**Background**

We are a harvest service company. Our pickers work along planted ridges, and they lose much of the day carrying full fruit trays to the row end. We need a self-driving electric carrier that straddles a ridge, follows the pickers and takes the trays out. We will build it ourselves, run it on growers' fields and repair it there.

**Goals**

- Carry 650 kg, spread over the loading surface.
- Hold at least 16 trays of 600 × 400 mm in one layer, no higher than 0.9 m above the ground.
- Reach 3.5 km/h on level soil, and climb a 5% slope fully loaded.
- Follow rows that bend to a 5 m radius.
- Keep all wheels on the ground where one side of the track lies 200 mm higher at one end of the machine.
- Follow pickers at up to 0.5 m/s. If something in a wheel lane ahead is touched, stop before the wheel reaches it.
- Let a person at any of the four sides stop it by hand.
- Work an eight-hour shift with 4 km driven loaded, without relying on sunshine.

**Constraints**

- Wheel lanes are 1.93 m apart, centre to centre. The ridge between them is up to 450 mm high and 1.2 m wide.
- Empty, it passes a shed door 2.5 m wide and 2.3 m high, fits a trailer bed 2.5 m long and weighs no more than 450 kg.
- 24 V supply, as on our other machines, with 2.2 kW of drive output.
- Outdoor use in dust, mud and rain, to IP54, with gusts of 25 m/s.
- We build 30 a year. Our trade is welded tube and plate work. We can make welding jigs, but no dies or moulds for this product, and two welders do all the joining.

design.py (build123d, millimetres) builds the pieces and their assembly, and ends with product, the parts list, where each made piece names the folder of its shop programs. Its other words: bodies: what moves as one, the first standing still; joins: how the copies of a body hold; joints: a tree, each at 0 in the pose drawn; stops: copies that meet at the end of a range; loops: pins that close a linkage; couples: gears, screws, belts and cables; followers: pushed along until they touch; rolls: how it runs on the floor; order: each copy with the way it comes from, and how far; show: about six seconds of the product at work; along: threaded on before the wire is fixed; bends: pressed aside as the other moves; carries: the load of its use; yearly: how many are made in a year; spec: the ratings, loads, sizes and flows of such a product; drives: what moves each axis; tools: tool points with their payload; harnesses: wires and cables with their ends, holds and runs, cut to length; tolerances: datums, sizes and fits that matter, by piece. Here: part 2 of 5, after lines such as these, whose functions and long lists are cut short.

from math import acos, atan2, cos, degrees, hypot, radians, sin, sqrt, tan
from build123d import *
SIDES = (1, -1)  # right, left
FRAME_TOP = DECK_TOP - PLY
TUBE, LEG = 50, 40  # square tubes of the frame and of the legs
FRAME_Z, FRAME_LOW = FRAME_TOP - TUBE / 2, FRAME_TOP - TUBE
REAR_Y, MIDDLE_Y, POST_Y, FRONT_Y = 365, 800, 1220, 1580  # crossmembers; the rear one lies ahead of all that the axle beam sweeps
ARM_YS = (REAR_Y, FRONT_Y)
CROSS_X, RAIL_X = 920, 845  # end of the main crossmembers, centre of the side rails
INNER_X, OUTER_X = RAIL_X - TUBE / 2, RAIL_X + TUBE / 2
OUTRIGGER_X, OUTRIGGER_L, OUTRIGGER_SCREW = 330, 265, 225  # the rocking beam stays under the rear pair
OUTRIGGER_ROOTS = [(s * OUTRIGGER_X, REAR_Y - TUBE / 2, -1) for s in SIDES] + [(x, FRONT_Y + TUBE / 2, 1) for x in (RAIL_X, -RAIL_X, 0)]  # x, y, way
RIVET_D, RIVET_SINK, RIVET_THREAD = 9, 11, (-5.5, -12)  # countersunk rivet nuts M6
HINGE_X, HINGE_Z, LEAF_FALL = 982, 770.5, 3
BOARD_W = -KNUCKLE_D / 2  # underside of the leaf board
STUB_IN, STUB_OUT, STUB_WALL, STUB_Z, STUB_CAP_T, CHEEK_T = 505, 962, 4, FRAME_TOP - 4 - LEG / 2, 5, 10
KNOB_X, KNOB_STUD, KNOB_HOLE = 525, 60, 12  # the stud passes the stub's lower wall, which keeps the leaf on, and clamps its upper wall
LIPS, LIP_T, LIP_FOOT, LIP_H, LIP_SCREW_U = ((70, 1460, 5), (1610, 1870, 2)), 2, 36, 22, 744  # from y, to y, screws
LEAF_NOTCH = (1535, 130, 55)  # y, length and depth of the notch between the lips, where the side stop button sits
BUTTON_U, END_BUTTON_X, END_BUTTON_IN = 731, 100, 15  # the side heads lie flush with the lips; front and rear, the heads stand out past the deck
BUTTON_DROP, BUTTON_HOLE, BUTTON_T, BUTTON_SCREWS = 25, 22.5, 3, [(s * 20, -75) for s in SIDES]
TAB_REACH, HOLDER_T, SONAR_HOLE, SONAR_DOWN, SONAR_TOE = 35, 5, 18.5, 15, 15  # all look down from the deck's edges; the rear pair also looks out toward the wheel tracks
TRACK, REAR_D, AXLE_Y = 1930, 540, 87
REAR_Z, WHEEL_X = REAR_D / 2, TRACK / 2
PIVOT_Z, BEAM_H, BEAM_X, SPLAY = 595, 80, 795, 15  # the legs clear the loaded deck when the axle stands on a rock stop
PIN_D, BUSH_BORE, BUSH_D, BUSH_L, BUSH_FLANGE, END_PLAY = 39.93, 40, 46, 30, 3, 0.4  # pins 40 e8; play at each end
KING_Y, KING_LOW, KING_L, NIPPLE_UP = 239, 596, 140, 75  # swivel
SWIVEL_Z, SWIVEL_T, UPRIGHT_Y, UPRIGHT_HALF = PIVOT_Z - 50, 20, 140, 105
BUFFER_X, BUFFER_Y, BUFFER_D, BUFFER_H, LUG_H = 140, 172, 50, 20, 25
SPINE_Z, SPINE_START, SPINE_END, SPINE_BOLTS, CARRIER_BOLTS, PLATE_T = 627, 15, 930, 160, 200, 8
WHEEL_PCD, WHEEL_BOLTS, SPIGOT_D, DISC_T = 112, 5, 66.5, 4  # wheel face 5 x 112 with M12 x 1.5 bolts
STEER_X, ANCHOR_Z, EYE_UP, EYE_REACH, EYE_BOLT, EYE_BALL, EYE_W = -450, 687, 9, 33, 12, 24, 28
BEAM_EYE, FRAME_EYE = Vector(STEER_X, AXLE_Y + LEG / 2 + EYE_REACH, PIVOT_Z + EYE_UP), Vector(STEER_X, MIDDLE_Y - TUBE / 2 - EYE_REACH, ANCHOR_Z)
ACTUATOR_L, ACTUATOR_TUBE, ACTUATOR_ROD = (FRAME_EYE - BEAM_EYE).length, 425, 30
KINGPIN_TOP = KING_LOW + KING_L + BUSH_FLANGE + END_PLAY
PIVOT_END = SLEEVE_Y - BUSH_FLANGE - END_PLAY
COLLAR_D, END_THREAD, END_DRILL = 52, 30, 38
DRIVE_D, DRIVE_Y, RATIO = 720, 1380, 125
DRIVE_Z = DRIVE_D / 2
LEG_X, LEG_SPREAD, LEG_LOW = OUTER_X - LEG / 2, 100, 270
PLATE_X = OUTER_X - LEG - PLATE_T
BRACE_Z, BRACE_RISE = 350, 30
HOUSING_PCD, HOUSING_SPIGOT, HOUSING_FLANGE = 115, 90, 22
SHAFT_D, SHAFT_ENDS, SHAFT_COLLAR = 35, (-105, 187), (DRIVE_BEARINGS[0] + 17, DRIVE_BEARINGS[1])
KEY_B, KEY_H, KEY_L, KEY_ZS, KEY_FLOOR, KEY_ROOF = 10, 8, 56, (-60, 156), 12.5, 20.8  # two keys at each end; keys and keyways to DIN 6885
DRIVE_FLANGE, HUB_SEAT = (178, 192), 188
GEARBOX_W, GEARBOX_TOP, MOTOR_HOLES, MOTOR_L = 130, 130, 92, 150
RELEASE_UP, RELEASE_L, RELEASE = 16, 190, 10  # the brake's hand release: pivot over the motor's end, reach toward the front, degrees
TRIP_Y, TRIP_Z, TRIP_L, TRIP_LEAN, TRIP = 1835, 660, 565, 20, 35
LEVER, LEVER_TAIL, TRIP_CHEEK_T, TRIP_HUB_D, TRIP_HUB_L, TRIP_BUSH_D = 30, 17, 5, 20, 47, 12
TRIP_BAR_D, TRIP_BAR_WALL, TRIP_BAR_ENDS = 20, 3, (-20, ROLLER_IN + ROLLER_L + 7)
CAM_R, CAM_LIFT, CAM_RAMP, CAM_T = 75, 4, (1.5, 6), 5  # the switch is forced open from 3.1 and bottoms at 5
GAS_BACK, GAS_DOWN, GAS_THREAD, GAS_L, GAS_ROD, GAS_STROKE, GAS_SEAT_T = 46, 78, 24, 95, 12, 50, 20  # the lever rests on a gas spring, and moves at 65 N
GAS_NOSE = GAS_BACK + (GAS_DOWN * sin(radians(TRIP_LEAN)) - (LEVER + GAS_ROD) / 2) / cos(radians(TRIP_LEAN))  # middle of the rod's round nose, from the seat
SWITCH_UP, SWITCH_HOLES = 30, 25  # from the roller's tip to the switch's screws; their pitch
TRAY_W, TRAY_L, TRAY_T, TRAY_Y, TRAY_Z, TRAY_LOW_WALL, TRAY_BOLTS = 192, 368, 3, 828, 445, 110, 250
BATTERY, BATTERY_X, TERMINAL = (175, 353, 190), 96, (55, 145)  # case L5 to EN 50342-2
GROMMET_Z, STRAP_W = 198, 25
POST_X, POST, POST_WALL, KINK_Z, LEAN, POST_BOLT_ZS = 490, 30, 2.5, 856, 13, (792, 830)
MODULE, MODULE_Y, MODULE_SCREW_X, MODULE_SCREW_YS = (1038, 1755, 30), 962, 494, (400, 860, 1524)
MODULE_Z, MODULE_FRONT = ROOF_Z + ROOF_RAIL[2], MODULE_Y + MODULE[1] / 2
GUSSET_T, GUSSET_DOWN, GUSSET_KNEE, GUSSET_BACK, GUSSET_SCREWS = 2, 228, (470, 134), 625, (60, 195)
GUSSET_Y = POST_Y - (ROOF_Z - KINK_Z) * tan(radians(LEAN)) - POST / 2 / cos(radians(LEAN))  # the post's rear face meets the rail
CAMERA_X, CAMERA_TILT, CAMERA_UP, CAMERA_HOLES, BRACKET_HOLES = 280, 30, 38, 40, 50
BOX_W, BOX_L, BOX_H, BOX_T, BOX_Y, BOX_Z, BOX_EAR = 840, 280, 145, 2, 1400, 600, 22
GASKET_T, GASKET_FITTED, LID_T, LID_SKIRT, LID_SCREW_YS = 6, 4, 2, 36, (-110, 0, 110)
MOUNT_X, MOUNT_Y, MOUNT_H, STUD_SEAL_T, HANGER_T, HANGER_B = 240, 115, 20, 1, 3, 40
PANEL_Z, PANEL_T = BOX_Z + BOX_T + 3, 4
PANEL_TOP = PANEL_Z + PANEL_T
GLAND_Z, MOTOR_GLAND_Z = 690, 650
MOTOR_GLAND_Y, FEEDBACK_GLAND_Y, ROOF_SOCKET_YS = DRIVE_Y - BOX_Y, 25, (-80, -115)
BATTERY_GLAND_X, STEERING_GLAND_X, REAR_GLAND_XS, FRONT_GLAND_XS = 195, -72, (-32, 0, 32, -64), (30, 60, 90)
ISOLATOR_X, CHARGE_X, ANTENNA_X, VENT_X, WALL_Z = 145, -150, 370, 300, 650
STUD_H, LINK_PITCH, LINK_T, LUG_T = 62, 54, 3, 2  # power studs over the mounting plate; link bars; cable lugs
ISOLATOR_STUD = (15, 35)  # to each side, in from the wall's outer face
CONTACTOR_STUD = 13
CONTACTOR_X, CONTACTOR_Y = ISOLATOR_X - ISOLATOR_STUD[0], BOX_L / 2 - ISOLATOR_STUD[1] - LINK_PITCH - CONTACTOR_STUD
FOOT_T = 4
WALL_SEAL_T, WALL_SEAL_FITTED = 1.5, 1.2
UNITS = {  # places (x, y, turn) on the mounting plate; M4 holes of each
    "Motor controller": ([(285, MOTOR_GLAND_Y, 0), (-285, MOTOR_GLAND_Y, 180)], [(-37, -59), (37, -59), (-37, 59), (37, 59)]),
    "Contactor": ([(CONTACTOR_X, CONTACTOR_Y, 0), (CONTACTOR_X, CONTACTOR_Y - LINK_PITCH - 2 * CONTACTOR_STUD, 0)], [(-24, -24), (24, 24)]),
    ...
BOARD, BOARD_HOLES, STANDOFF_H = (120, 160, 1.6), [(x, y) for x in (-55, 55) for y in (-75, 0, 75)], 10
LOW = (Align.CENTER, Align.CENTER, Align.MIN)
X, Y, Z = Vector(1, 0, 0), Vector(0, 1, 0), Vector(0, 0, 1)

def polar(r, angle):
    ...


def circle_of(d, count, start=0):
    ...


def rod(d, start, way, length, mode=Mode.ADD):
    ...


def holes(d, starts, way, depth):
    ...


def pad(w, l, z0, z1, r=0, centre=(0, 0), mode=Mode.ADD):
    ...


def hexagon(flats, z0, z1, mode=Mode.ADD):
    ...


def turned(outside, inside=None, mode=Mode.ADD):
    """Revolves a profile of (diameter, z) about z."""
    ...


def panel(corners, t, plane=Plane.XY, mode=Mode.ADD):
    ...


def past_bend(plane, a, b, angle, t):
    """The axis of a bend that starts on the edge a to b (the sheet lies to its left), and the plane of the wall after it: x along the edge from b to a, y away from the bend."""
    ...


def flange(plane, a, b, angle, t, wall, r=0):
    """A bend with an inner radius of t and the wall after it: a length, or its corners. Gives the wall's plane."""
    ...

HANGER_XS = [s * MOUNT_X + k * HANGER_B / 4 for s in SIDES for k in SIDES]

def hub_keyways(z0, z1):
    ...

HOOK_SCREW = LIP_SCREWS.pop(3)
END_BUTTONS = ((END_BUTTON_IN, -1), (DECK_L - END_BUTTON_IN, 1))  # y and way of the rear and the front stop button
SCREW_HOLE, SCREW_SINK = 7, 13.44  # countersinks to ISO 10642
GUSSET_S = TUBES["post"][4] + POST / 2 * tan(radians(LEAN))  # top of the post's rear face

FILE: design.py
def gusset(side):
    """Origin at the top of the post's rear face; on the right, x runs forward, y up and z outward."""
    t, down, back = GUSSET_T, Vector(sin(radians(LEAN)), -cos(radians(LEAN))), Vector(-cos(radians(LEAN)), -sin(radians(LEAN)))
    on_post = lambda along: tuple(down * along + back * 2 * t)[:2]
    top = (-14, -2 * t), (-GUSSET_BACK, -2 * t)
    with BuildPart() as part:
        panel([on_post(GUSSET_DOWN), on_post(14), *top, (-GUSSET_BACK, -10), (-GUSSET_KNEE[0], -GUSSET_KNEE[1], 30)], t)
        flange(Plane.XY, on_post(GUSSET_DOWN), on_post(14), 90, t, 24, 4)
        flange(Plane.XY, *top, 90, t, 28, 4)
        holes(7, [down * along + Z * POST / 2 for along in GUSSET_SCREWS], back, t)
        holes(7, [(y - GUSSET_Y, 0, MODULE_SCREW_X - POST_X + POST / 2) for y in MODULE_SCREW_YS[:2]], -Y, t)
        if side < 0:
            mirror(about=Plane.YZ, mode=Mode.REPLACE)
    return part.part


def make_right_gusset():
    return gusset(1)


def make_left_gusset():
    return gusset(-1)


BRACKET_EDGE, BRACKET_T, BRACKET_BACK = ((38, 20), (-38, 20)), 4, 17


def make_camera_bracket():
    with BuildPart() as part:
        panel([(-38, -14, 4), (38, -14, 4), *BRACKET_EDGE], BRACKET_T)
        seat = flange(Plane.XY, *BRACKET_EDGE, CAMERA_TILT - 90, BRACKET_T, CAMERA_UP + 14, 4)
        holes(7, [(s * BRACKET_HOLES / 2, 0) for s in SIDES], Z, BRACKET_T)
        holes(4.5, [seat.from_local_coords((38 + s * CAMERA_HOLES / 2, CAMERA_UP)) for s in SIDES], seat.z_dir, BRACKET_T)
    return part.part


# Control box
def wall_spot(wall, along, z):
    """A point on the outside of the box's wall that faces this way, from the middle of its underside."""
    return Vector(wall.X * BOX_W / 2 + abs(wall.Y) * along, wall.Y * BOX_L / 2 + abs(wall.X) * along, z - BOX_Z), wall


GLANDS = {  # thread, bore as tightened, places; each seals on one round cable
    "Battery gland": (25, 10.6, [wall_spot(-Y, s * BATTERY_GLAND_X, GLAND_Z) for s in SIDES]),
    "Feedback gland": (16, 7.7, [wall_spot(X * s, FEEDBACK_GLAND_Y, GLAND_Z) for s in SIDES]),
    "Sensor gland": (16, 5.4, [wall_spot(Y, s * x, GLAND_Z) for s in SIDES for x in FRONT_GLAND_XS] + [wall_spot(-Y, x, GLAND_Z) for x in REAR_GLAND_XS] + [wall_spot(Y, 0, GLAND_Z)]),
    "Motor gland": (25, 15, [wall_spot(X * s, MOTOR_GLAND_Y, MOTOR_GLAND_Z) for s in SIDES]),
    "Steering gland": (16, 8.6, [wall_spot(-Y, STEERING_GLAND_X, MOTOR_GLAND_Z)]),
}
WALL_UNITS = {  # hole, places
    "Isolator": (22.5, [wall_spot(Y, ISOLATOR_X, WALL_Z)]),
    "Charging socket": (22.5, [wall_spot(Y, CHARGE_X, WALL_Z)]),
    "Antenna": (16.3, [wall_spot(Y, ANTENNA_X, WALL_Z)]),
    "Vent plug": (16.3, [wall_spot(-Y, VENT_X, GLAND_Z)]),
    "Solar socket": (12.3, [wall_spot(-X, y, GLAND_Z) for y in ROOF_SOCKET_YS]),
    "Camera socket": (16.3, [wall_spot(-X, y, WALL_Z) for y in ROOF_SOCKET_YS]),
}
FROM_OUTSIDE = list(WALL_UNITS)[1:]
LID_SCREWS = [(s * (BOX_W / 2 + 13), y) for s in SIDES for y in LID_SCREW_YS]
MOUNTS = [(s * MOUNT_X, k * MOUNT_Y) for s in SIDES for k in SIDES]
UNIT_SCREWS = [(x + u * cos(radians(turn)), y + v * cos(radians(turn))) for places, spots in UNITS.values() for x, y, turn in places for u, v in spots]


def make_control_box():
    t = BOX_T
    x, y, h, lap = BOX_W / 2 - 2 * t, BOX_L / 2 - 2 * t, BOX_H - 2 * t, t - 0.2  # the corners are welded shut and dressed before the coat; drawn open
    with BuildPart() as part:
        pad(2 * x, 2 * y, 0, t)
        for s in SIDES:
            flange(Plane.XY, (s * x, s * y), (-s * x, s * y), 90, t, [(0, 0), (2 * x, 0), (2 * x, t), (2 * x + lap, t), (2 * x + lap, h), (-lap, h), (-lap, t), (0, t)])
            top = (2 * y + lap, h - 2 * t), (-lap, h - 2 * t)
            end = flange(Plane.XY, (s * x, -s * y), (s * x, s * y), 90, t, [(0, 0), (2 * y, 0), (2 * y, t), (2 * y + lap, t), *top, (-lap, t), (0, t)])
            flange(end, *top, -90, t, BOX_EAR, 4)
        for d, places in [(thread + 0.3, places) for thread, _, places in GLANDS.values()] + list(WALL_UNITS.values()):
            for spot, wall in places:
                holes(d, [spot], -wall, t)
        holes(6.6, MOUNTS, Z, t)
        holes(8.7, [(*p, BOX_H) for p in LID_SCREWS], -Z, t)
    return part.part


def make_box_lid():
    x, y = BOX_W / 2 + BOX_T + BOX_EAR, BOX_L / 2 + 4
    with BuildPart() as part:
        pad(2 * x, 2 * y, 0, LID_T)
        for s in SIDES:
            flange(Plane.XY, (s * x, s * y), (-s * x, s * y), -90, LID_T, LID_SKIRT, 3)
        holes(7, LID_SCREWS, Z, LID_T)
    return part.part


def make_lid_gasket():
    with BuildPart() as part:
        pad(BOX_W + 2 * BOX_EAR, BOX_L + 8, 0, GASKET_T, 3)
        pad(BOX_W - 16, BOX_L - 16, 0, GASKET_T, 5, mode=Mode.SUBTRACT)
        holes(9.6, LID_SCREWS, Z, GASKET_T)  # they keep the spacers captive
    return part.part


def make_mounting_plate():
    with BuildPart() as part:
        pad(BOX_W - 26, BOX_L - 18, 0, PANEL_T, 8)
        holes(7, MOUNTS, Z, PANEL_T)
        holes(4, UNIT_SCREWS, Z, PANEL_T)
        holes(3, BOARD_HOLES, Z, PANEL_T)
    return part.part


HANGER_Z = BOX_Z - STUD_SEAL_T - MOUNT_H - HANGER_T


def make_box_hanger():
    t, half, span = HANGER_T, HANGER_B / 2, (FRONT_Y - POST_Y) / 2
    y, rise = span - 26, FRAME_LOW - HANGER_Z - 4 * t
    with BuildPart() as part:
        pad(HANGER_B, 2 * y, 0, t)
        for s in SIDES:
            leg = flange(Plane.XY, (s * half, s * y), (-s * half, s * y), 90, t, rise)
            flange(leg, (HANGER_B, rise), (0, rise), -90, t, 30, 4)
        holes(7, [(0, s * MOUNT_Y) for s in SIDES], Z, t)
        holes(7, [(k * HANGER_B / 4, s * span, FRAME_LOW - HANGER_Z) for s in SIDES for k in SIDES], -Z, t)
    return part.part


def make_link_bar():
    with BuildPart() as part:
        pad(20, LINK_PITCH + 20, 0, LINK_T, 5)
        holes(9, [(0, s * LINK_PITCH / 2) for s in SIDES], Z, LINK_T)
    return part.part


def make_control_board():
    with BuildPart() as part:
        pad(*BOARD[:2], 0, BOARD[2])
        holes(3.2, BOARD_HOLES, Z, BOARD[2])
    return part.part


# Standard parts
HEXAGONS = {6: (10, 4), 8: (13, 5.3), 12: (18, 7.5), 16: (24, 10), 20: (30, 12.5)}  # across flats, height of the head


def shank(d, length, top=0):
    turned([(d - 1.2, -length), (d, 0.6 - length), (d, top)])


def make_hex_bolt(d, length):
    with BuildPart() as part:
        hexagon(HEXAGONS[d][0], 0, HEXAGONS[d][1])
        shank(d, length)
    return part.part


def socket_screw(d, length, head, key):
    with BuildPart() as part:
        turned(head)
        shank(d, length, head[0][1])
        hexagon(key, head[-1][1] - 0.4 * d, head[-1][1], Mode.SUBTRACT)
    return part.part


def make_cap_screw(d, length):
    head, key = {4: (7, 3), 8: (13, 6), 10: (16, 8)}[d]
    return socket_screw(d, length, [(head, 0), (head, 0.9 * d), (0.9 * head, d)], key)


def make_button_screw(d, length):
    head, key = {3: (5.7, 2), 6: (10.5, 4)}[d]
    return socket_screw(d, length, [(head, 0), (head, 0.08 * d), (0.9 * head, 0.22 * d), (0.72 * head, 0.42 * d), (0.47 * head, 0.55 * d)], key)


def make_deck_screw(length):
    return socket_screw(6, length, [(6, -3.72), (SCREW_SINK, 0)], 4)


def make_shoulder_screw(length):
    """ISO 7379, shoulder 10, M8; the shoulder stands on z = 0."""
    return socket_screw(8, 13, [(9.98, 0), (9.98, length), (16, length), (16, length + 6), (14, length + 7)], 5)


def make_wheel_bolt():
    with BuildPart() as part:
        turned([(24, 0), (24, 3), (20, 5)])
        hexagon(17, 5, 15)
        shank(12, 18)
    return part.part


def make_nut(d, flats, height, collar=0):
    with BuildPart() as part:
        hexagon(flats, 0, height)
        if collar:
            turned([(0.94 * flats, height), (0.8 * flats, height + collar)])
        holes(d, [(0, 0, 0)], Z, height + collar)
    return part.part


def make_ring(bore, d, height):
    with BuildPart() as part:
        Cylinder(d / 2, height, align=LOW)
        holes(bore, [(0, 0, 0)], Z, height)
    return part.part


def make_bearing_ring(bore, d, width):
    with BuildPart() as part:
        turned([(d - 1, 0), (d, 0.5), (d, width - 0.5), (d - 1, width)], [(bore + 1, 0), (bore, 0.5), (bore, width - 0.5), (bore + 1, width)])
    return part.part


BEARINGS = {"6207": (35, 47, 60, 72, 17, 11.1, 9), "6006": (30, 38, 47, 55, 13, 7.1, 11)}  # bore, both shoulders, outside, width, ball, balls


def make_inner_ring(size):
    bore, shoulder, _, d, width, ball, balls = BEARINGS[size]
    with BuildPart() as part:
        add(make_bearing_ring(bore, shoulder, width))
        with Locations(*[Pos(x, y, width / 2) * Rot(0, 0, 180 + 360 * k / balls) for k, (x, y) in enumerate(circle_of((bore + d) / 2, balls))]):
            Sphere(ball / 2)
    return part.part


def make_outer_ring(size):
    bore, inner, shoulder, d, width, ball, _ = BEARINGS[size]
    with BuildPart() as part:
        add(make_bearing_ring(shoulder, d, width))
        for z in (0.6, width - 1.6):  # seals
            turned([(shoulder + 2, z), (shoulder + 2, z + 1)], [(inner + 0.1, z), (inner + 0.1, z + 1)])
        with Locations((0, 0, width / 2)):
            Torus((bore + d) / 4, ball / 2 + 0.03, mode=Mode.SUBTRACT)
    return part.part


def make_clinch_nut():
    with BuildPart() as part:
        turned([(8.7, -0.9), (8.7, 0), (11, 0), (11, 4)], [(6, -0.9), (6, 4)])
    return part.part


def make_rivet_nut():
    near, far = RIVET_THREAD
    with BuildPart() as part:  # at its set length, without the collar that folds out behind the wall
        turned([(8, far), (8.9, far + 0.5), (8.9, near), (RIVET_D, near + 0.1), (RIVET_D, (RIVET_D - RIVET_SINK) / 2), (RIVET_SINK, 0)], [(6, far), (6, near), (7.2, near), (7.2, 0)])
    return part.part


def actuator_eye(z, way):
    """A ring round a ball whose bore runs along y, and its shank."""
    rod(38, (0, -5, z), Y, 10)
    pad(22, 10, *sorted((z, z + way * 36)))
    with Locations(Plane((0, 0, z), z_dir=Y)):
        Sphere(EYE_BALL / 2 + 0.03, mode=Mode.SUBTRACT)


def make_actuator_case():
    """The rear eye lies at the origin, the rod runs along z, and y is up."""
    with BuildPart() as part:
        pad(76, 128, 34, 200, 30, (0, -32))
        rod(50, (0, 0, 200), Z, ACTUATOR_TUBE - 200)
        holes(ACTUATOR_ROD + 0.1, [(0, 0, ACTUATOR_TUBE)], -Z, ACTUATOR_TUBE - 80)
        actuator_eye(0, 1)
    return part.part


def make_actuator_rod():
    with BuildPart() as part:
        rod(ACTUATOR_ROD, (0, 0, ACTUATOR_L - 35), -Z, 355)
        actuator_eye(ACTUATOR_L, -1)
    return part.part


def make_eye_ball():
    with BuildPart() as part:
        Sphere(EYE_BALL / 2)
        Cylinder(8, EYE_W)
        Cylinder(EYE_BOLT / 2 + 0.02, EYE_W, mode=Mode.SUBTRACT)
    return part.part


def make_gas_spring_body():
    with BuildPart() as part:
        shank(GAS_THREAD, GAS_L)
        holes(GAS_ROD + 0.06, [(0, 0, 0)], -Z, GAS_L - 15)
        hexagon(10, -GAS_L, 6 - GAS_L, Mode.SUBTRACT)
    return part.part


def make_gas_spring_rod():
    with BuildPart() as part:
        rod(GAS_ROD, (0, 0, -25), Z, GAS_NOSE + 25)
        with Locations((0, 0, GAS_NOSE)):
            Sphere(GAS_ROD / 2)
    return part.part


def make_axle_cap():
    with BuildPart() as part:
        turned([(33, 0), (33, 4), (27, 8), (16, 10.5), (4, 11.5)], [(32, 0), (TRIP_BAR_D - 0.09, 2.3), (TRIP_BAR_D - 0.09, 2.8), (32, 0.5), (32, 3.8), (26.4, 7.6), (15.8, 10), (4, 11), (0, 11), (0, 11.5)])
    return part.part


def make_trip_bush():
    with BuildPart() as part:
        turned([(TRIP_BUSH_D - 0.4, -8), (TRIP_BUSH_D + 0.04, -7.4), (TRIP_BUSH_D + 0.04, 0), (18, 0), (18, 1)], [(10.03, -8), (10.03, 0.2), (11.6, 1)])
    return part.part


def make_bush():
    with BuildPart() as part:
        end = BUSH_FLANGE - BUSH_L
        turned([(BUSH_D - 1.2, end), (BUSH_D + 0.05, end + 0.6), (BUSH_D + 0.05, 0), (COLLAR_D, 0), (COLLAR_D, BUSH_FLANGE)],
               [(BUSH_BORE + 1.2, end), (BUSH_BORE, end + 0.6), (BUSH_BORE, BUSH_FLANGE - 0.6), (BUSH_BORE + 1.2, BUSH_FLANGE)])
    return part.part


def make_circlip(groove, t, wide, gap):
    with BuildPart() as part:
        with BuildSketch():
            Circle(groove / 2)
            Circle(groove / 2 - wide, mode=Mode.SUBTRACT)
            Rectangle(gap, groove, align=(Align.CENTER, Align.MAX), mode=Mode.SUBTRACT)
            with Locations(*[polar((groove - wide) / 2, s * 16 - 90) for s in SIDES]):
                Circle(1.25, mode=Mode.SUBTRACT)
        extrude(amount=t)
    return part.part


def make_shaft_seal(bore, d, width):
    with BuildPart() as part:
        turned([(d - 1.5, 0), (d + 0.3, 0.8), (d + 0.3, width - 0.8), (d - 1.5, width), (d - 5, width), (d - 5, 2.2), (bore + 4.8, 2.2), (bore + 5.5, width - 1), (bore + 3.6, width - 0.4)],
               [(bore + 3.5, 0), (bore, 0.3), (bore, 0.8), (bore + 3.2, 2.2), (bore, width - 2.6), (bore, width - 2)])
    return part.part


def make_key():
    with BuildPart() as part:
        with BuildSketch():
            SlotOverall(KEY_L, KEY_B)
        extrude(amount=KEY_H)
        chamfer(part.edges().group_by(Axis.Z)[0] + part.edges().group_by(Axis.Z)[-1], 0.5)
    return part.part


def make_grease_nipple():
    with BuildPart() as part:
        shank(6, 4.5)
        hexagon(7, 0, 3)
        turned([(6, 3), (4.9, 4.4), (4.9, 5.8), (6.5, 6.8), (6.5, 7.9), (3.2, 10.5)])
    return part.part


def make_hub_cap():
    with BuildPart() as part:
        turned([(54.6, -8), (55.2, -7), (55.2, 0), (59, 0), (59, 2), (55, 4), (54, 19), (51, 22), (45, 23)],
               [(53.6, -8), (53.6, 0.8), (57.4, 0.8), (57.4, 1.6), (53.4, 3.6), (52.4, 18.7), (50.1, 21.3), (45, 22.2), (0, 22.2), (0, 23)])
    return part.part


def make_star_knob():
    with BuildPart() as part:
        with BuildSketch(Plane.XY.offset(17)) as star:
            Circle(25)
            with PolarLocations(28, 7):
                Circle(7.5, mode=Mode.SUBTRACT)
            fillet(star.vertices(), 3)
        extrude(amount=17)
        turned([(52, 17), (52, 25), (34, 31), (16, 34)], mode=Mode.INTERSECT)
        Cylinder(9, 17, align=LOW)
        holes(11, [(0, 0, 0)], Z, 19)
    return part.part


def make_star_knob_stud():
    with BuildPart() as part:
        Cylinder(5.5, 19, align=LOW)
        shank(10, KNOB_STUD)
    return part.part


def make_stud_plate(d, thread, length):
    with BuildPart() as part:
        Cylinder(d / 2 - 0.3, 2, align=LOW)
        shank(thread, length)
    return part.part


def make_rubber(d, height):
    with BuildPart() as part:
        rod(d, (0, 0, 2), Z, height)
    return part.part


def make_standoff():
    with BuildPart() as part:
        hexagon(5.5, 0, STANDOFF_H)
        shank(3, 6)
        holes(3, [(0, 0, STANDOFF_H)], -Z, 7)
    return part.part


def make_gland(name):
    d, cable, _ = GLANDS[name]
    flats, height = {16: (19, 23), 25: (30, 30)}[d]
    with BuildPart() as part:
        turned([(d - 1.4, -8), (d, -7.3), (d, 0), (flats, 0), (flats, 1), (d, 1), (d, 7), (0.96 * flats, 7), (0.96 * flats, 0.7 * height), (0.85 * flats, 0.9 * height), (cable + 3, height)])
        hexagon(flats + 0.1, 1, 5.5)
        hexagon(flats + 0.1, 7, 0.64 * height)
        holes(cable, [(0, 0, -8)], Z, height + 8)
    return part.part


def make_grommet():
    with BuildPart() as part:
        turned([(16, -TRAY_T - 2), (18.5, -TRAY_T), (16, -TRAY_T), (16, 0), (21, 0), (19, 2)], [(12, -TRAY_T - 2), (12, 2)])
    return part.part


# Wheels
def tyre_section(half):
    """A tyre's section, from points (radius, z) that run from the bead to the crown."""
    with BuildSketch() as section:
        with BuildLine():
            for k in SIDES:
                for a, b, c in zip(half[:-2:2], half[1::2], half[2::2]):
                    ThreePointArc(*[(r, k * z) for r, z in (a, b, c)])
            ThreePointArc(half[-2], half[-1], (half[-2][0], -half[-2][1]))
            Line(half[0], (half[0][0], -half[0][1]))
        make_face()
    return section.sketch


def carcass(bead, outside, inside):
    """The section of a tyre's casing, which stands on its two beads."""
    with BuildSketch() as section:
        add(tyre_section(outside))
        Polygon((bead, -51), (outside[0][0], -51), (outside[0][0], 51), (bead, 51), align=None)
        add(tyre_section(inside), mode=Mode.SUBTRACT)
    return section.sketch


def make_rear_tyre():
    r, blocks = REAR_D / 2, 28
    with BuildPart() as pitch:  # the gaps of one pitch of the tread
        for k, turn in ((1, 3), (-1, 3 + 180 / blocks)):
            shoulder = [(r + 2, 37), (r - 14, 37), (r - 21, 58), (r - 43, 75), (r - 43, 85), (r + 2, 85)]
            panel([(x, k * z) for x, z in shoulder[::-k]], 22, Plane.XZ.rotated((0, 0, turn)).offset(-11))
            for step in (0, 180 / blocks):
                sipe = [(-2.5, 3), (16, 3), (16, 8), (2.5, 8), (2.5, 32), (-2.5, 32)]
                panel([(k * y, k * z) for y, z in sipe], 12, Plane.YZ.rotated((0, 0, turn + step)).offset(r - 8))
    with BuildPart() as part:
        with BuildSketch(Plane.XZ):
            add(carcass(114.5, [(127, 51), (185, 80), (r - 44, 76), (r - 27, 72), (r - 12, 62), (r, 0)], [(114, 34), (185, 68), (r - 46, 63), (r - 36, 56), (r - 29, 45), (r - 22, 0)]))
            for k in SIDES:
                with Locations((r, k * 33)):
                    Rectangle(26, 5, mode=Mode.SUBTRACT)
                with Locations((r - 50, k * 77)):
                    Circle(3)  # kerb rib
        revolve(axis=Axis.Z)
        with PolarLocations(0, blocks):
            add(pitch.part, mode=Mode.SUBTRACT)
    return part.part


def make_rear_rim():
    with BuildPart() as part:
        half_out = [(229, 51), (254, 51), (262, 56), (262, 61)]
        half_in = [(206, 3), (218, 10), (222, 50), (228, 55), (252, 55), (256, 61)]
        turned([(d, -z) for d, z in half_out[::-1]] + half_out,
               [(d, -z - DISC_T * (z < 20)) for d, z in half_in[::-1]] + [(196, -DISC_T), (SPIGOT_D + 0.3, -DISC_T), (SPIGOT_D + 0.3, 0), (196, 0)] + half_in)
        holes(14, circle_of(WHEEL_PCD, WHEEL_BOLTS), -Z, DISC_T)
        with BuildSketch(Plane.XY.offset(-DISC_T - 7)):  # bolts that join the halves
            with PolarLocations(87, WHEEL_BOLTS, 36):
                RegularPolygon(9, 6)
        extrude(amount=DISC_T + 15)
        rod(8, (103, 0, 1), (-0.3, 0, 1), 45)  # valve
    return part.part


def make_drive_tyre():
    r, lugs = DRIVE_D / 2, 22
    with BuildPart() as lug:
        panel([(r, -20), (r, 0), (r - 6, 44), (r - 19, 78), (r - 56, 81), (r - 62, 72), (r - 38, 48), (r - 28, -20)], 120, Plane.XZ.offset(-90))
        panel([(-14, -8), (4, -12), (46, 38), (72, 90), (46, 90), (26, 46)], 110, Plane.YZ.offset(r - 90), Mode.INTERSECT)
    with BuildPart() as part:
        with BuildSketch(Plane.XZ):
            add(carcass(203, [(216, 51), (272, 80), (r - 46, 74), (r - 35, 66), (r - 27, 50), (r - 21, 0)], [(202, 34), (272, 70), (r - 56, 65), (r - 47, 57), (r - 41, 46), (r - 34, 0)]))
        revolve(axis=Axis.Z)
        with PolarLocations(0, lugs):
            add([lug.part, lug.part.mirror(Plane.XY).rotate(Axis.Z, 180 / lugs)])
    return part.part


def make_drive_rim():
    seat = PLATE_X + DRIVE_FLANGE[1] - WHEEL_X
    with BuildPart() as part:
        half_out = [(372, 18), (400, 28), (406, 32), (406, 51), (432, 51), (442, 57), (442, 63)]
        half_in = [(366, 20), (394, 31), (400, 35), (400, 52), (405, 54), (430, 54), (436, 63)]
        turned([(d, -z) for d, z in half_out[::-1]] + half_out, [(d, -z) for d, z in half_in[::-1]] + half_in)
        with BuildSketch(Plane.XZ):  # dished disc
            with BuildLine():
                Polyline((140, seat + DISC_T), (SPIGOT_D / 2 + 0.15, seat + DISC_T), (SPIGOT_D / 2 + 0.15, seat), (140, seat))
                RadiusArc((140, seat), (180, seat - 40), 40)
                Line((180, seat - 40), (180 + DISC_T, seat - 40))
                RadiusArc((140, seat + DISC_T), (180 + DISC_T, seat - 40), 40 + DISC_T)
            make_face()
        revolve(axis=Axis.Z)
        holes(14, [(*p, seat) for p in circle_of(WHEEL_PCD, WHEEL_BOLTS)], Z, DISC_T)
        rod(8, (0, 192, 27.5), (0, -0.3, 1), 32)  # valve
    return part.part


# Gearmotor; the gearbox has the drive shaft's coordinates with y up, the motor stands on z = 0 with its sockets toward -x
def make_gearbox_case():
    middle = -GEARBOX_W / 2
    with BuildPart() as part:
        panel([(-82, -100, 25), (82, -100, 25), (82, 105, 10), (-82, 105, 10)], GEARBOX_W, Plane.XY.offset(-GEARBOX_W))
        rod(100, (0, 100, middle), Y, 15)
        with BuildSketch(Plane((0, GEARBOX_TOP, middle), z_dir=Y)):
            RectangleRounded(114, 114, 10)
        extrude(amount=-20)
        holes(HOUSING_SPIGOT, [(0, 0, 0)], -Z, 5)
        holes(50.2, [(0, 0, 0)], -Z, GEARBOX_W)
        holes(150, [(0, 0, middle - 32)], Z, 64)  # oil room
        holes(85, [(0, GEARBOX_TOP, middle)], -Y, 4)
        holes(32.2, [(0, GEARBOX_TOP, middle)], -Y, 60)
        holes(44.2, [(0, GEARBOX_TOP - 11.9, middle)], -Y, 12.2)
        holes(10, circle_of(HOUSING_PCD, 6), -Z, 22)
        holes(8, [(s * MOTOR_HOLES / 2, GEARBOX_TOP, middle + k * MOTOR_HOLES / 2) for s in SIDES for k in SIDES], -Y, 18)
    return part.part


def make_gearbox_output():
    middle = -GEARBOX_W / 2
    with BuildPart() as part:
        turned([(50, -GEARBOX_W), (50, middle - 31.9), (62, middle - 31.9), (62, middle - 15), (146, middle - 15), (146, middle + 15), (62, middle + 15), (62, middle + 31.9), (50, middle + 31.9), (50, -6)],
               [(SHAFT_D, -GEARBOX_W), (SHAFT_D, -7), (SHAFT_D + 2, -6)])
        hub_keyways(-GEARBOX_W, 0)
    return part.part


def keyed(d, z0, z1, mode=Mode.ADD):
    rod(d, (0, 0, z0), Z, z1 - z0, mode)
    pad(d / 2 + 2, 5, z0, z1, centre=(d / 4 + 1, 0), mode=mode)


def make_gearbox_input():
    with BuildPart() as part:
        turned([(22, -56.8), (30, -44), (32, -44), (32, -24), (44, -24), (44, -12), (32, -12), (32, -5)])
        keyed(19, -40, 0, Mode.SUBTRACT)
    return part.part


def make_motor_stator():
    with BuildPart() as part:
        pad(110, 110, 0, 10, 10)
        turned([(84.95, -3), (84.95, 0), (104, 0), (104, MOTOR_L)])
        end = [(21, 1), (38, 1), (38, 2), (47, 2), (47, 16), (84, 16), (84, 24), (59, 24)]
        turned([(21, -3), *end, *[(d, MOTOR_L - z) for d, z in end[::-1]], (21, MOTOR_L)], mode=Mode.SUBTRACT)
        pad(20, 44, MOTOR_L - 40, MOTOR_L - 2, 4, (-56, 0))  # terminal box
        holes(9, [(s * MOTOR_HOLES / 2, k * MOTOR_HOLES / 2) for s in SIDES for k in SIDES], Z, 10)
    return part.part


def make_motor_rotor():
    with BuildPart() as part:
        keyed(19, -38, -6)
        end = [(20, 16), (26, 16), (26, 24), (58, 24)]
        turned([(19, -6), (19, 0), (20, 0), *end, *[(d, MOTOR_L - z) for d, z in end[::-1] + [(20, 1), (14, 1), (14, -40), (8, -40), (8, -58)]]])
        keyed(14, MOTOR_L + 6, MOTOR_L + 24)
    return part.part


def release_pins(d, mode):
    for s in SIDES:
        rod(d, (s * 56, 0, RELEASE_UP), -X * s, 14 + d, mode)


def make_brake_body():
    with BuildPart() as part:
        turned([(87, 0), (87, 42)], [(25, 0), (25, 6), (64, 6), (64, 12.2), (25, 12.2), (25, 42)])
        release_pins(6.1, Mode.SUBTRACT)
    return part.part


def make_brake_lever():
    with BuildPart() as part:
        turned([(115, RELEASE_UP - 6), (115, RELEASE_UP + 6)], [(109, RELEASE_UP - 6), (109, RELEASE_UP + 6)])
        pad(120, 60, 0, 2 * RELEASE_UP, centre=(0, -38), mode=Mode.SUBTRACT)
        release_pins(6, Mode.ADD)
        rod(8, (0, 56, RELEASE_UP), Y, RELEASE_L - 56)
        with Locations((0, RELEASE_L, RELEASE_UP)):
            Sphere(12.5)
    return part.part


def make_brake_disc():
    with BuildPart() as part:
        turned([(62, 6.1), (62, 12.1), (24, 12.1), (24, 24)])
        keyed(14, 0, 24, Mode.SUBTRACT)
    return part.part


def make_encoder_head():
    with BuildPart() as part:
        turned([(48, 0), (48, 20)], [(42, 0), (42, 17), (0, 17), (0, 20)])
    return part.part


def make_encoder_disc():
    with BuildPart() as part:
        turned([(14, 4), (14, 10), (40, 10), (40, 11)], [(8, 4), (8, 11)])
    return part.part


def make_motor_hood():
    with BuildPart() as part:
        turned([(104, 0), (104, 66), (96, 70)], [(99, 0), (99, 65), (94, 67.5), (0, 67.5), (0, 70)])
        rod(16, (-50.5, 0, 52), -X, 12)  # socket
        release_pins(6.1, Mode.SUBTRACT)
    return part.part


# Electrics
def make_battery():
    w, l, h = BATTERY
    with BuildPart() as part:
        pad(w - 6, l, 3, h - 24, 6)
        pad(w, l, h - 24, h, 6)
        with BuildSketch():  # ribs, on which it stands
            with GridLocations(0, 55, 1, 6):
                Rectangle(w, 8)
        extrude(amount=h - 24)
        for s in SIDES:
            rod(20, (TERMINAL[0], s * TERMINAL[1], h), Z, 3)
            holes(8, [(TERMINAL[0], s * TERMINAL[1], h + 3)], -Z, 14)
    return part.part


def stud(d, x, y, z):
    """A terminal stud with its nut run down on a cable lug."""
    rod(d, (x, y, z), Z, LUG_T + 1.3 * d)
    with BuildSketch(Plane((x, y, z + LUG_T))) as nut:
        RegularPolygon(0.8 * d, 6, major_radius=False)
    extrude(nut.sketch, amount=0.8 * d)


FUSE_H, FUSE_ASIDE, FEED_ASIDE = 14, 36, 26


def make_stud_fuse():
    """A bar under the pole's screw or the stud's nut, and the fuse on an insulated stud beside it."""
    with BuildPart() as part:
        pad(FUSE_ASIDE + 22, 22, 0, LUG_T, 4, (-FUSE_ASIDE / 2, 0))
        holes(8.5, [(0, 0, 0)], Z, LUG_T)
        pad(24, 24, -2, FUSE_H, 3, (-FUSE_ASIDE, 0))
        stud(8, -FUSE_ASIDE, 0, FUSE_H)
    return part.part


def make_input_fuse():
    """Its bar has a second stud, for the battery's cable."""
    with BuildPart() as part:
        add(make_stud_fuse())
        pad(22, FEED_ASIDE + 6, 0, LUG_T, 4, (0, FEED_ASIDE / 2 + 8))
        stud(8, 0, FEED_ASIDE, LUG_T)
    return part.part


DRIVE_FUSES, STEERING_FUSE = [(s * 16, -FUSE_ASIDE) for s in SIDES], (0, -60)


def make_drive_fuses():
    with BuildPart() as part:
        pad(22, 72, 0, LUG_T, 4, (0, -25))
        holes(8.5, [(0, 0, 0)], Z, LUG_T)
        for x, y in DRIVE_FUSES:
            pad(24, 24, -2, FUSE_H, 3, (x, y))
            stud(8, x, y, FUSE_H)
        pad(40, 16, -2, FUSE_H, 3, STEERING_FUSE)
        pad(19, 5, FUSE_H, FUSE_H + 12, 1, STEERING_FUSE)
    return part.part


def make_precharge_resistor():
    with BuildPart() as part:
        pad(30, 50, 0, FOOT_T, 2)
        pad(14, 50, FOOT_T, 16)
        feet("Precharge resistor")
    return part.part


SOLAR_SOCKET, CAMERA_SOCKET = (12, -16, 20), (16, -22, 12)  # thread, inner end, mouth


def make_panel_socket(d, inner, mouth):
    with BuildPart() as part:
        turned([(d - 2, inner), (d - 2, -9), (d, -9), (d, WALL_SEAL_FITTED), (d + 8.5, WALL_SEAL_FITTED), (d + 8.5, 0), (d + 11, 0), (d + 11, 5), (d + 5, 5), (d + 5, mouth)])
    return part.part


def make_pole_cap():
    with BuildPart() as part:
        turned([(20, 0), (20, 10), (15, 13)])
        hexagon(12.5, 0, 11, Mode.SUBTRACT)
    return part.part


def make_thermal_pad():
    with BuildPart() as part:
        pad(100, 100, 0, 3.5)
    return part.part


def make_vent_plug():
    with BuildPart() as part:
        turned([(16, -9), (16, WALL_SEAL_FITTED), (24.5, WALL_SEAL_FITTED), (24.5, 0), (28, 0), (28, 7), (22, 10)])
    return part.part


def make_strap():
    brace = BRACE_Z + (DRIVE_Y - LEG_SPREAD - LEG / 2 - TRAY_Y) * tan(radians(BRACE_RISE)) - TRAY_Z
    across = LEG / 2 / cos(radians(BRACE_RISE)) + STRAP_W / 2 * tan(radians(BRACE_RISE))
    top = TRAY_T + BATTERY[2]
    with BuildPart() as part:
        with BuildSketch(Plane.XZ):
            held = Polygon((0, 0), (TRAY_W, 0), (TRAY_W, TRAY_LOW_WALL), (BATTERY_X + BATTERY[0] / 2, top), (0, top), (-LEG, brace + across), (-LEG, brace - across), align=None)
            offset(amount=1.5)
            add(held, mode=Mode.SUBTRACT)
        extrude(amount=STRAP_W / 2, both=True)
        pad(40, STRAP_W + 6, top + 0.5, top + 13, 3, (BATTERY_X - 20, 0))  # cam buckle
    return part.part


def feet(name):
    holes(4.5, UNITS[name][1], Z, FOOT_T)


CONTROLLER_TOP, PHASE_STUDS, SUPPLY_STUDS, CONTROLLER_SOCKETS = 36, [(30, -25), (30, 0), (30, 25)], [(-30, -22), (-30, 22)], [(0, 18), (0, -18)]

def make_motor_controller():
    with BuildPart() as part:
        pad(90, 130, 0, FOOT_T, 4)
        pad(86, 104, FOOT_T, CONTROLLER_TOP, 6)
        for x, y in PHASE_STUDS + SUPPLY_STUDS:
            stud(6, x, y, CONTROLLER_TOP)
        feet("Motor controller")
    return part.part


def power_studs(points):
    for x, y in points:
        rod(16, (x, y, -4), Z, 4)
        rod(8, (x, y, 0), Z, 16)


def make_contactor():
    with BuildPart() as part:
        with BuildSketch():
            SlotOverall(82, 16, rotation=45)
        extrude(amount=FOOT_T)
        turned([(54, 0), (54, STUD_H - 7), (48, STUD_H - 4)])
        with Locations((0, 0, STUD_H)):
            power_studs([(0, s * CONTACTOR_STUD) for s in SIDES])
        feet("Contactor")
    return part.part


def make_isolator():
    """Its neck passes the wall along +z from the wall's inner face; y is up."""
    top = PANEL_TOP + STUD_H - WALL_Z
    with BuildPart() as part:
        pad(56, 2 * (top - 4), -48, 0, 5)
        holes(33, [(0, 0, 0)], -Z, WALL_SEAL_FITTED)
        rod(22, (0, 0, 22), -Z, 22 + WALL_SEAL_FITTED)
        with Locations(Plane((0, top, BOX_T - ISOLATOR_STUD[1]), x_dir=X, z_dir=Y)):
            power_studs([(s * ISOLATOR_STUD[0], 0) for s in SIDES])
        holes(12, [(0, 0, 22)], -Z, 15)
    return part.part


def make_isolator_key():
    with BuildPart() as part:
        rod(12, (0, 0, 7), Z, 19)
        pad(19, 8, 24, 48, 3)
    return part.part


def make_charging_socket():
    with BuildPart() as part:
        turned([(18, -26), (18, -14), (22, -14), (22, WALL_SEAL_FITTED), (33, WALL_SEAL_FITTED), (33, 0), (36, 0), (36, 4), (26, 4), (26, 16), (23, 18)])
    return part.part


def make_antenna():
    with BuildPart() as part:
        turned([(6, -16), (6, -9), (16, -9), (16, WALL_SEAL_FITTED), (24.5, WALL_SEAL_FITTED), (24.5, 0), (28, 0), (28, 8), (12, 14), (9, 80), (5, 83)])
    return part.part


def make_charge_controller():
    with BuildPart() as part:
        pad(96, 84, 0, FOOT_T, 4)
        pad(96, 58, FOOT_T, 55, 6)
        feet("Charge controller")
    return part.part


FUSE_WAYS = (-21, -7, 7, 21)


def make_fuse_block():
    with BuildPart() as part:
        pad(84, 30, 0, FOOT_T, 4)
        pad(60, 76, 0, 22, 4)
        for x in FUSE_WAYS:
            pad(5, 19, 22, 34, 1, (x, 0))  # blade fuses
        feet("Fuse block")
    return part.part


BUS_STUDS, BUS_TOP = (-44, -22, 0, 22, 44), 24


def make_minus_bus():
    with BuildPart() as part:
        pad(22, 140, 0, FOOT_T, 4)
        pad(22, 110, FOOT_T, BUS_TOP, 3)
        for y in BUS_STUDS:
            stud(6, 0, y, BUS_TOP)
        feet("Minus bus")
    return part.part


def make_vision_computer():
    with BuildPart() as part:
        pad(140, 76, 0, FOOT_T, 4)
        pad(114, 76, FOOT_T, 42, 3)
        with BuildSketch(Plane.XY.offset(42)):  # cooling fins
            with GridLocations(9, 0, 12, 1):
                Rectangle(3, 72)
        extrude(amount=14)
        feet("Vision computer")
    return part.part


def make_radio_receiver():
    with BuildPart() as part:
        pad(60, 74, 0, FOOT_T, 4)
        pad(70, 48, 0, 30, 5)
        feet("Radio receiver")
    return part.part


BARREL, BUTTON_THREAD, BUTTON_DEEP = 64, 14, 59  # thread of an ultrasonic sensor; thread of a stop button, and its depth with the socket


def make_stop_button():
    with BuildPart() as part:
        turned([(12, -BUTTON_DEEP), (12, -47), (20, -47), (20, -BUTTON_THREAD), (22, -BUTTON_THREAD), (22, 0), (29.5, 0), (29.5, 11)])
    return part.part


def make_stop_button_head():
    with BuildPart() as part:
        turned([(18, 11), (18, 20), (40, 20), (40, 31), (34, 37), (20, 39)])
    return part.part


def make_sonar():
    with BuildPart() as part:
        turned([(12, -BARREL - 6), (12, -BARREL), (18, -BARREL), (18, 12), (16, 13)])
    return part.part


SWITCH_T, SWITCH_TOP, SWITCH_SCREWS = 16, 70, [(s * SWITCH_HOLES / 2, SWITCH_UP) for s in SIDES]


def make_trip_switch():
    """The roller's tip lies at the origin, y points to the robot's rear, and the back lies on z = 0."""
    with BuildPart() as part:
        pad(34, SWITCH_TOP - 21, 0, SWITCH_T, 3, (0, (SWITCH_TOP + 21) / 2))
        holes(8.1, [(0, 21, SWITCH_T / 2)], Y, 15)
        holes(4, SWITCH_SCREWS, Z, SWITCH_T)
    return part.part


def make_trip_switch_plunger():
    with BuildPart() as part:
        rod(12, (0, 6, 3), Z, SWITCH_T - 6)
        rod(8, (0, 6, SWITCH_T / 2), Y, 25)
    return part.part


JUNCTION = (-250, 1180 - MODULE_Y)
MODULE_NUTS = [(s * MODULE_SCREW_X, y - MODULE_Y) for s in SIDES for y in MODULE_SCREW_YS]
BRACKET_NUTS = [(s * CAMERA_X + k * BRACKET_HOLES / 2, MODULE[1] / 2 - BRACKET_BACK) for s in SIDES for k in SIDES]


def make_module_frame():
    w, l, h = MODULE
    with BuildPart() as part:
        pad(w, l, 0, h)
        for inset, z0, z1 in ((35, 0, 2), (2, 2, h - 8), (11, h - 8, h), (2, h - 6, h - 2)):
            pad(w - 2 * inset, l - 2 * inset, z0, z1, mode=Mode.SUBTRACT)
        for x, y in MODULE_NUTS + BRACKET_NUTS:  # rivet nuts
            rod(10, (x, y, 0), Z, 14)
        holes(6, MODULE_NUTS + BRACKET_NUTS, Z, 14)
    return part.part


def make_module_laminate():
    w, l, h = MODULE
    with BuildPart() as part:
        pad(w - 4, l - 4, h - 6, h - 2)
        pad(70, 100, 2, h - 6, 6, JUNCTION)
    return part.part


CAMERA = (175, 30, 43)


def make_stereo_camera():
    with BuildPart() as part:
        pad(*CAMERA[:2], 0, CAMERA[2], 9)
        holes(18, [(s * 60, 0, CAMERA[2]) for s in SIDES], -Z, 2)  # lenses
        holes(4, [(s * CAMERA_HOLES / 2, 0) for s in SIDES], Z, 10)
    return part.part


# What lies on the deck
def make_handset_base():
    with BuildPart() as part:
        for z, w, l in ((0, 156, 84), (52, 174, 100)):
            with BuildSketch(Plane.XY.offset(z)):
                RectangleRounded(w, l, 18)
        loft()
        fillet(part.edges().group_by(Axis.Z)[0], 7)
        pad(40, 48, 4, 42, 6, (86, 0), Mode.SUBTRACT)  # niche of the stop button
        pad(90, 50, 0, 24, 4, (-8, 0), Mode.SUBTRACT)  # bay of the battery
    return part.part


def make_handset_battery():
    with BuildPart() as part:
        pad(90, 50, 1, 24, 4, (-8, 0))
    return part.part


def make_handset_top():
    with BuildPart() as part:
        pad(178, 104, 52, 140, 20)
        fillet(part.edges().group_by(Axis.Z)[-1], 6)
        pad(150, 78, 88, 140, 10, mode=Mode.SUBTRACT)
        panel([(-62, 150), (-44, 90, 14), (44, 90, 14), (62, 150)], 30, Plane.XZ.offset(30), Mode.SUBTRACT)  # open toward the hands
        panel([(-58, 92, 8), (58, 92, 8), (58, 124, 8), (-58, 124, 8)], 30, Plane.XZ.offset(-60), Mode.SUBTRACT)
        panel([(-30, 88, 8), (30, 88, 8), (30, 124, 8), (-30, 124, 8)], 200, Plane.YZ.offset(-100), Mode.SUBTRACT)
        for s in SIDES:
            with Locations((s * 42, 0, 88)):  # joysticks
                Cone(17, 6, 18, align=LOW)
            rod(13, (s * 42, 0, 104), Z, 28)
            rod(13, (85, s * 18, 68), X, 7)  # side buttons
    return part.part


def make_handset_stop():
    with BuildPart() as part:
        turned([(16, 0), (16, 8), (30, 8), (30, 15), (22, 19)])
    return part.part


def make_cushion(w, l, h):
    """A pillow with its seam a quarter of the way up."""
    seam, rows = h / 4, [(-1, 0.02), (-0.9, 0.46), (-0.7, 0.8), (-0.4, 0.96), (0, 1), (0.4, 0.96), (0.7, 0.8), (0.9, 0.46), (1, 0.02)]
    with BuildPart() as part:
        for v, full in rows:
            half = w / 2 * (0.94 + 0.06 * v * v)
            with BuildSketch(Plane.XZ.offset(v * l / 2)):
                with BuildLine():
                    for rise, power in ((h - seam, 1), (-seam, 0.5)):
                        Spline(*[(u * half, seam + rise * (full * f) ** power * (abs(u) < 1)) for u, f in rows])
                make_face()
        loft()
    return part.part


CRATE, SLAT_T = (600, 400, 62), 5  # half of a Euro pallet's length by half of its width


def make_crate():
    w, l, h = CRATE
    with BuildPart() as part:
        pad(w, l, SLAT_T, h)
        with GridLocations(160, 0, 4, 1):  # slats and staples
            Box(26, l, SLAT_T, align=LOW)
            Box(1.5, l + 1.5, 24, align=LOW)
        with Locations((0, 0, SLAT_T)), GridLocations(0, 95, 1, 3):
            Box(w + 1.5, 1.5, 19, align=LOW)
        pad(w - 12, l - 12, 2 * SLAT_T, h, mode=Mode.SUBTRACT)
        with BuildSketch(Plane.XY.offset(SLAT_T)):  # corner posts
            with GridLocations(w - 32, l - 32, 2, 2):
                Rectangle(30, 30)
        extrude(amount=h + 45)
        holes(14, [(-w / 2 + 45, -l / 2, 25)], Y, 6)
    return part.part


def make_berries():
    with BuildPart() as part:
        pad(CRATE[0] - 70, CRATE[1] - 70, 0, 37, 10)
        with Locations(*[(52 * (i - 4.5) + 7 * sin(3 * i + j), 52 * (j - 2.5) + 5 * cos(i + 2 * j), 41) for i in range(10) for j in range(6)]):
            Sphere(18)
    return part.part


# Places. Where a piece has copies on both sides, those on the right come first.
def at(origin, z=Z, x=None):
    return Plane(origin, x_dir=x or (X if abs(Vector(z).X) < 0.01 else Y), z_dir=z).location


def on(frames, *places):
    return [frame * place for frame in frames for place in places]


def lift(*heights):
    return [Pos(0, 0, z) for z in heights]


def spots(points, z=0, way=Z):
    return [at((x, y, z), way) for x, y in points]


def leaf_out(s):
    return Vector(s * cos(radians(LEAF_FALL)), 0, -sin(radians(LEAF_FALL)))


def leaf_up(s):
    return Vector(s * sin(radians(LEAF_FALL)), 0, cos(radians(LEAF_FALL)))


def leaf_point(s, u, y, w):
    return Vector(s * HINGE_X, y, HINGE_Z) + leaf_out(s) * u + leaf_up(s) * w


def side_plate(s, x, y, z, t=PLATE_T):
    """A plate that stands along the robot with its inner face at x."""
    return at((s * (x + t / 2) - t / 2, y, z), X, Y)


def sensor_tab(root, look, out):
    """A tab whose front edge lies on a face that looks out."""
    return at(root, look, out.cross(look)) * Pos(0, 0, -HOLDER_T)


def in_wall(spot, depth=0):
    """Faces out of the control box, or into it from this depth."""
    point, wall = spot
    return BOX * at(point - wall * depth, -wall if depth else wall)


SPLAYED = {s: (Vector(s * sin(radians(SPLAY)), 0, -cos(radians(SPLAY))), Vector(s * cos(radians(SPLAY)), 0, sin(radians(SPLAY)))) for s in SIDES}  # along the rear leg, outward
POST_UP, POST_FRONT = Vector(0, -sin(radians(LEAN)), cos(radians(LEAN))), Vector(0, cos(radians(LEAN)), sin(radians(LEAN)))
OUTRIGGERS = [at((x, y, FRAME_Z), Y * k, Z) for x, y, k in OUTRIGGER_ROOTS]
KING, PIVOT = Pos(0, KING_Y, 0), at((0, 0, PIVOT_Z), -Y)
PIN_ENDS = [KING * Pos(0, 0, KINGPIN_TOP), PIVOT * Pos(0, 0, -PIVOT_END)]
BUFFERS = [Pos(s * BUFFER_X, BUFFER_Y, SWIVEL_Z + SWIVEL_T) for s in SIDES]
EYES, ACTUATOR = [Pos(FRAME_EYE), Pos(BEAM_EYE)], at(FRAME_EYE, BEAM_EYE - FRAME_EYE, X)
CARRIER_SEATS = ([at((s * CARRIER_BOLTS / 2, REAR_Y - TUBE / 2 - PLATE_T, FRAME_Z), -Y) for s in SIDES]
                 + [at((0, MIDDLE_Y + s * SPINE_BOLTS / 2, SPINE_Z + TUBE / 2 + PLATE_T)) for s in SIDES])
REAR = [at((s * WHEEL_X, AXLE_Y, REAR_Z), X * s, Y * s) for s in SIDES]
DRIVE = [at((s * PLATE_X, DRIVE_Y, DRIVE_Z), X * s, Y * s) for s in SIDES]
MOTOR = on(DRIVE, at((0, GEARBOX_TOP, -GEARBOX_W / 2), Y, Z))
TRIP_DOWN = Vector(0, sin(radians(TRIP_LEAN)), -cos(radians(TRIP_LEAN)))
TRIP_PIVOTS = [at((s * RAIL_X, TRIP_Y, TRIP_Z), X * s) for s in SIDES]
TRIP_BARS = [Pos(TRIP_DOWN * TRIP_L) * pivot for pivot in TRIP_PIVOTS]
GAS_SPRINGS = [at((s * RAIL_X, TRIP_Y - GAS_BACK, TRIP_Z - GAS_DOWN), Y, -X) for s in SIDES]
SWITCH = [at((s * INNER_X, TRIP_Y - CAM_R, TRIP_Z), X * s, Z * s) for s in SIDES]
TRAY = [at((s * OUTER_X, TRAY_Y, TRAY_Z), Z, X * s) for s in SIDES]
TRAY_SEATS = on(TRAY, *[at((TRAY_T, k * TRAY_BOLTS / 2, FRAME_Z - TRAY_Z), X) for k in SIDES])
POLES = on(TRAY, *[Pos(BATTERY_X + TERMINAL[0], k * TERMINAL[1], TRAY_T + BATTERY[2] + 3) for k in SIDES])  # plus, then minus, of each battery
HINGE_HALF = LEG / 2 + CHEEK_T
KNOBS = [at((s * KNOB_X, y, STUB_Z + LEG / 2 - STUB_WALL - KNOB_STUD), -Z) for s in SIDES for y in ARM_YS]
HOOKS = [at(leaf_point(s, *HOOK_SCREW, BOARD_W - LIP_T), -leaf_up(s)) for s in SIDES]
POSTS = [at((s * POST_X, POST_Y, KINK_Z), POST_UP, POST_FRONT) for s in SIDES]
POST_NUTS = on(POSTS, *[at((-POST / 2, 0, GUSSET_S - down), -X) for down in GUSSET_SCREWS])
ROOF = Pos(0, MODULE_Y, MODULE_Z)
BRACKETS = [at((s * CAMERA_X, MODULE_FRONT - BRACKET_BACK, MODULE_Z), -Z, -X) for s in SIDES]
CAMERAS = on(BRACKETS, past_bend(Plane.XY, *BRACKET_EDGE, CAMERA_TILT - 90, BRACKET_T)[1].location * Pos(BRACKET_EDGE[0][0], CAMERA_UP, BRACKET_T))
BOX, PANEL = Pos(0, BOX_Y, BOX_Z), Pos(0, BOX_Y, PANEL_TOP)
UNDER_BOX = BOX * Pos(0, 0, -STUD_SEAL_T)
HANGER_NUTS = spots([(x, y) for y in (POST_Y, FRONT_Y) for x in HANGER_XS], FRAME_LOW, -Z)
LID_Z = BOX_H + GASKET_FITTED
UNIT_PLACES = {name: [PANEL * Pos(x, y) * Rot(0, 0, turn) for x, y, turn in places] for name, (places, _) in UNITS.items()}
ISOLATOR_Y = BOX_L / 2 - ISOLATOR_STUD[1]
LINK_YS = [ISOLATOR_Y - LINK_PITCH / 2 - k * (LINK_PITCH + 2 * CONTACTOR_STUD) for k in (0, 1)]
POWER_STUDS = {  # x, y and what lies under the nut
    "in": (ISOLATOR_X + ISOLATOR_STUD[0], ISOLATOR_Y, LUG_T), "isolated": (CONTACTOR_X, ISOLATOR_Y, LINK_T), "fused": (CONTACTOR_X, CONTACTOR_Y + CONTACTOR_STUD, LINK_T + LUG_T),
    "first": (CONTACTOR_X, LINK_YS[1] + LINK_PITCH / 2, LINK_T), "second": (CONTACTOR_X, LINK_YS[1] - LINK_PITCH / 2, LINK_T + LUG_T),
    "out": (CONTACTOR_X, LINK_YS[1] - LINK_PITCH / 2 - 2 * CONTACTOR_STUD, LUG_T)}
ISOLATOR = BOX * at((ISOLATOR_X, BOX_L / 2 - BOX_T, WALL_Z - BOX_Z), Y, -X)
SONARS = [(sensor_tab((s * x, y, z), Vector(s * sin(radians(toe)), k * cos(radians(toe)), -tan(radians(SONAR_DOWN))), X * s * k), ahead) for s in SIDES  # tab, and how far it stands out
          for x, y, z, k, toe, ahead in ((OUTER_X + TRIP_CHEEK_T, TRIP_Y + 10, FRAME_LOW + 2, 1, 0, 10), (OUTRIGGER_X - TUBE / 2, 84, FRAME_Z - 3, -1, SONAR_TOE, 45))]
SONAR_SEATS = [tab * Pos(0, TAB_REACH, HOLDER_T) for tab, _ in SONARS]
BUTTON_BRACKETS = ([at(leaf_point(s, BUTTON_U, LEAF_NOTCH[0], BOARD_W), -leaf_up(s), Y * s) for s in SIDES]
                   + [at((END_BUTTON_X, y, FRAME_TOP), -Z, -X * k) for y, k in END_BUTTONS])  # right, left, rear, front
BUTTON_SEATS = on(BUTTON_BRACKETS, at((0, 0, BUTTON_DROP), Y))
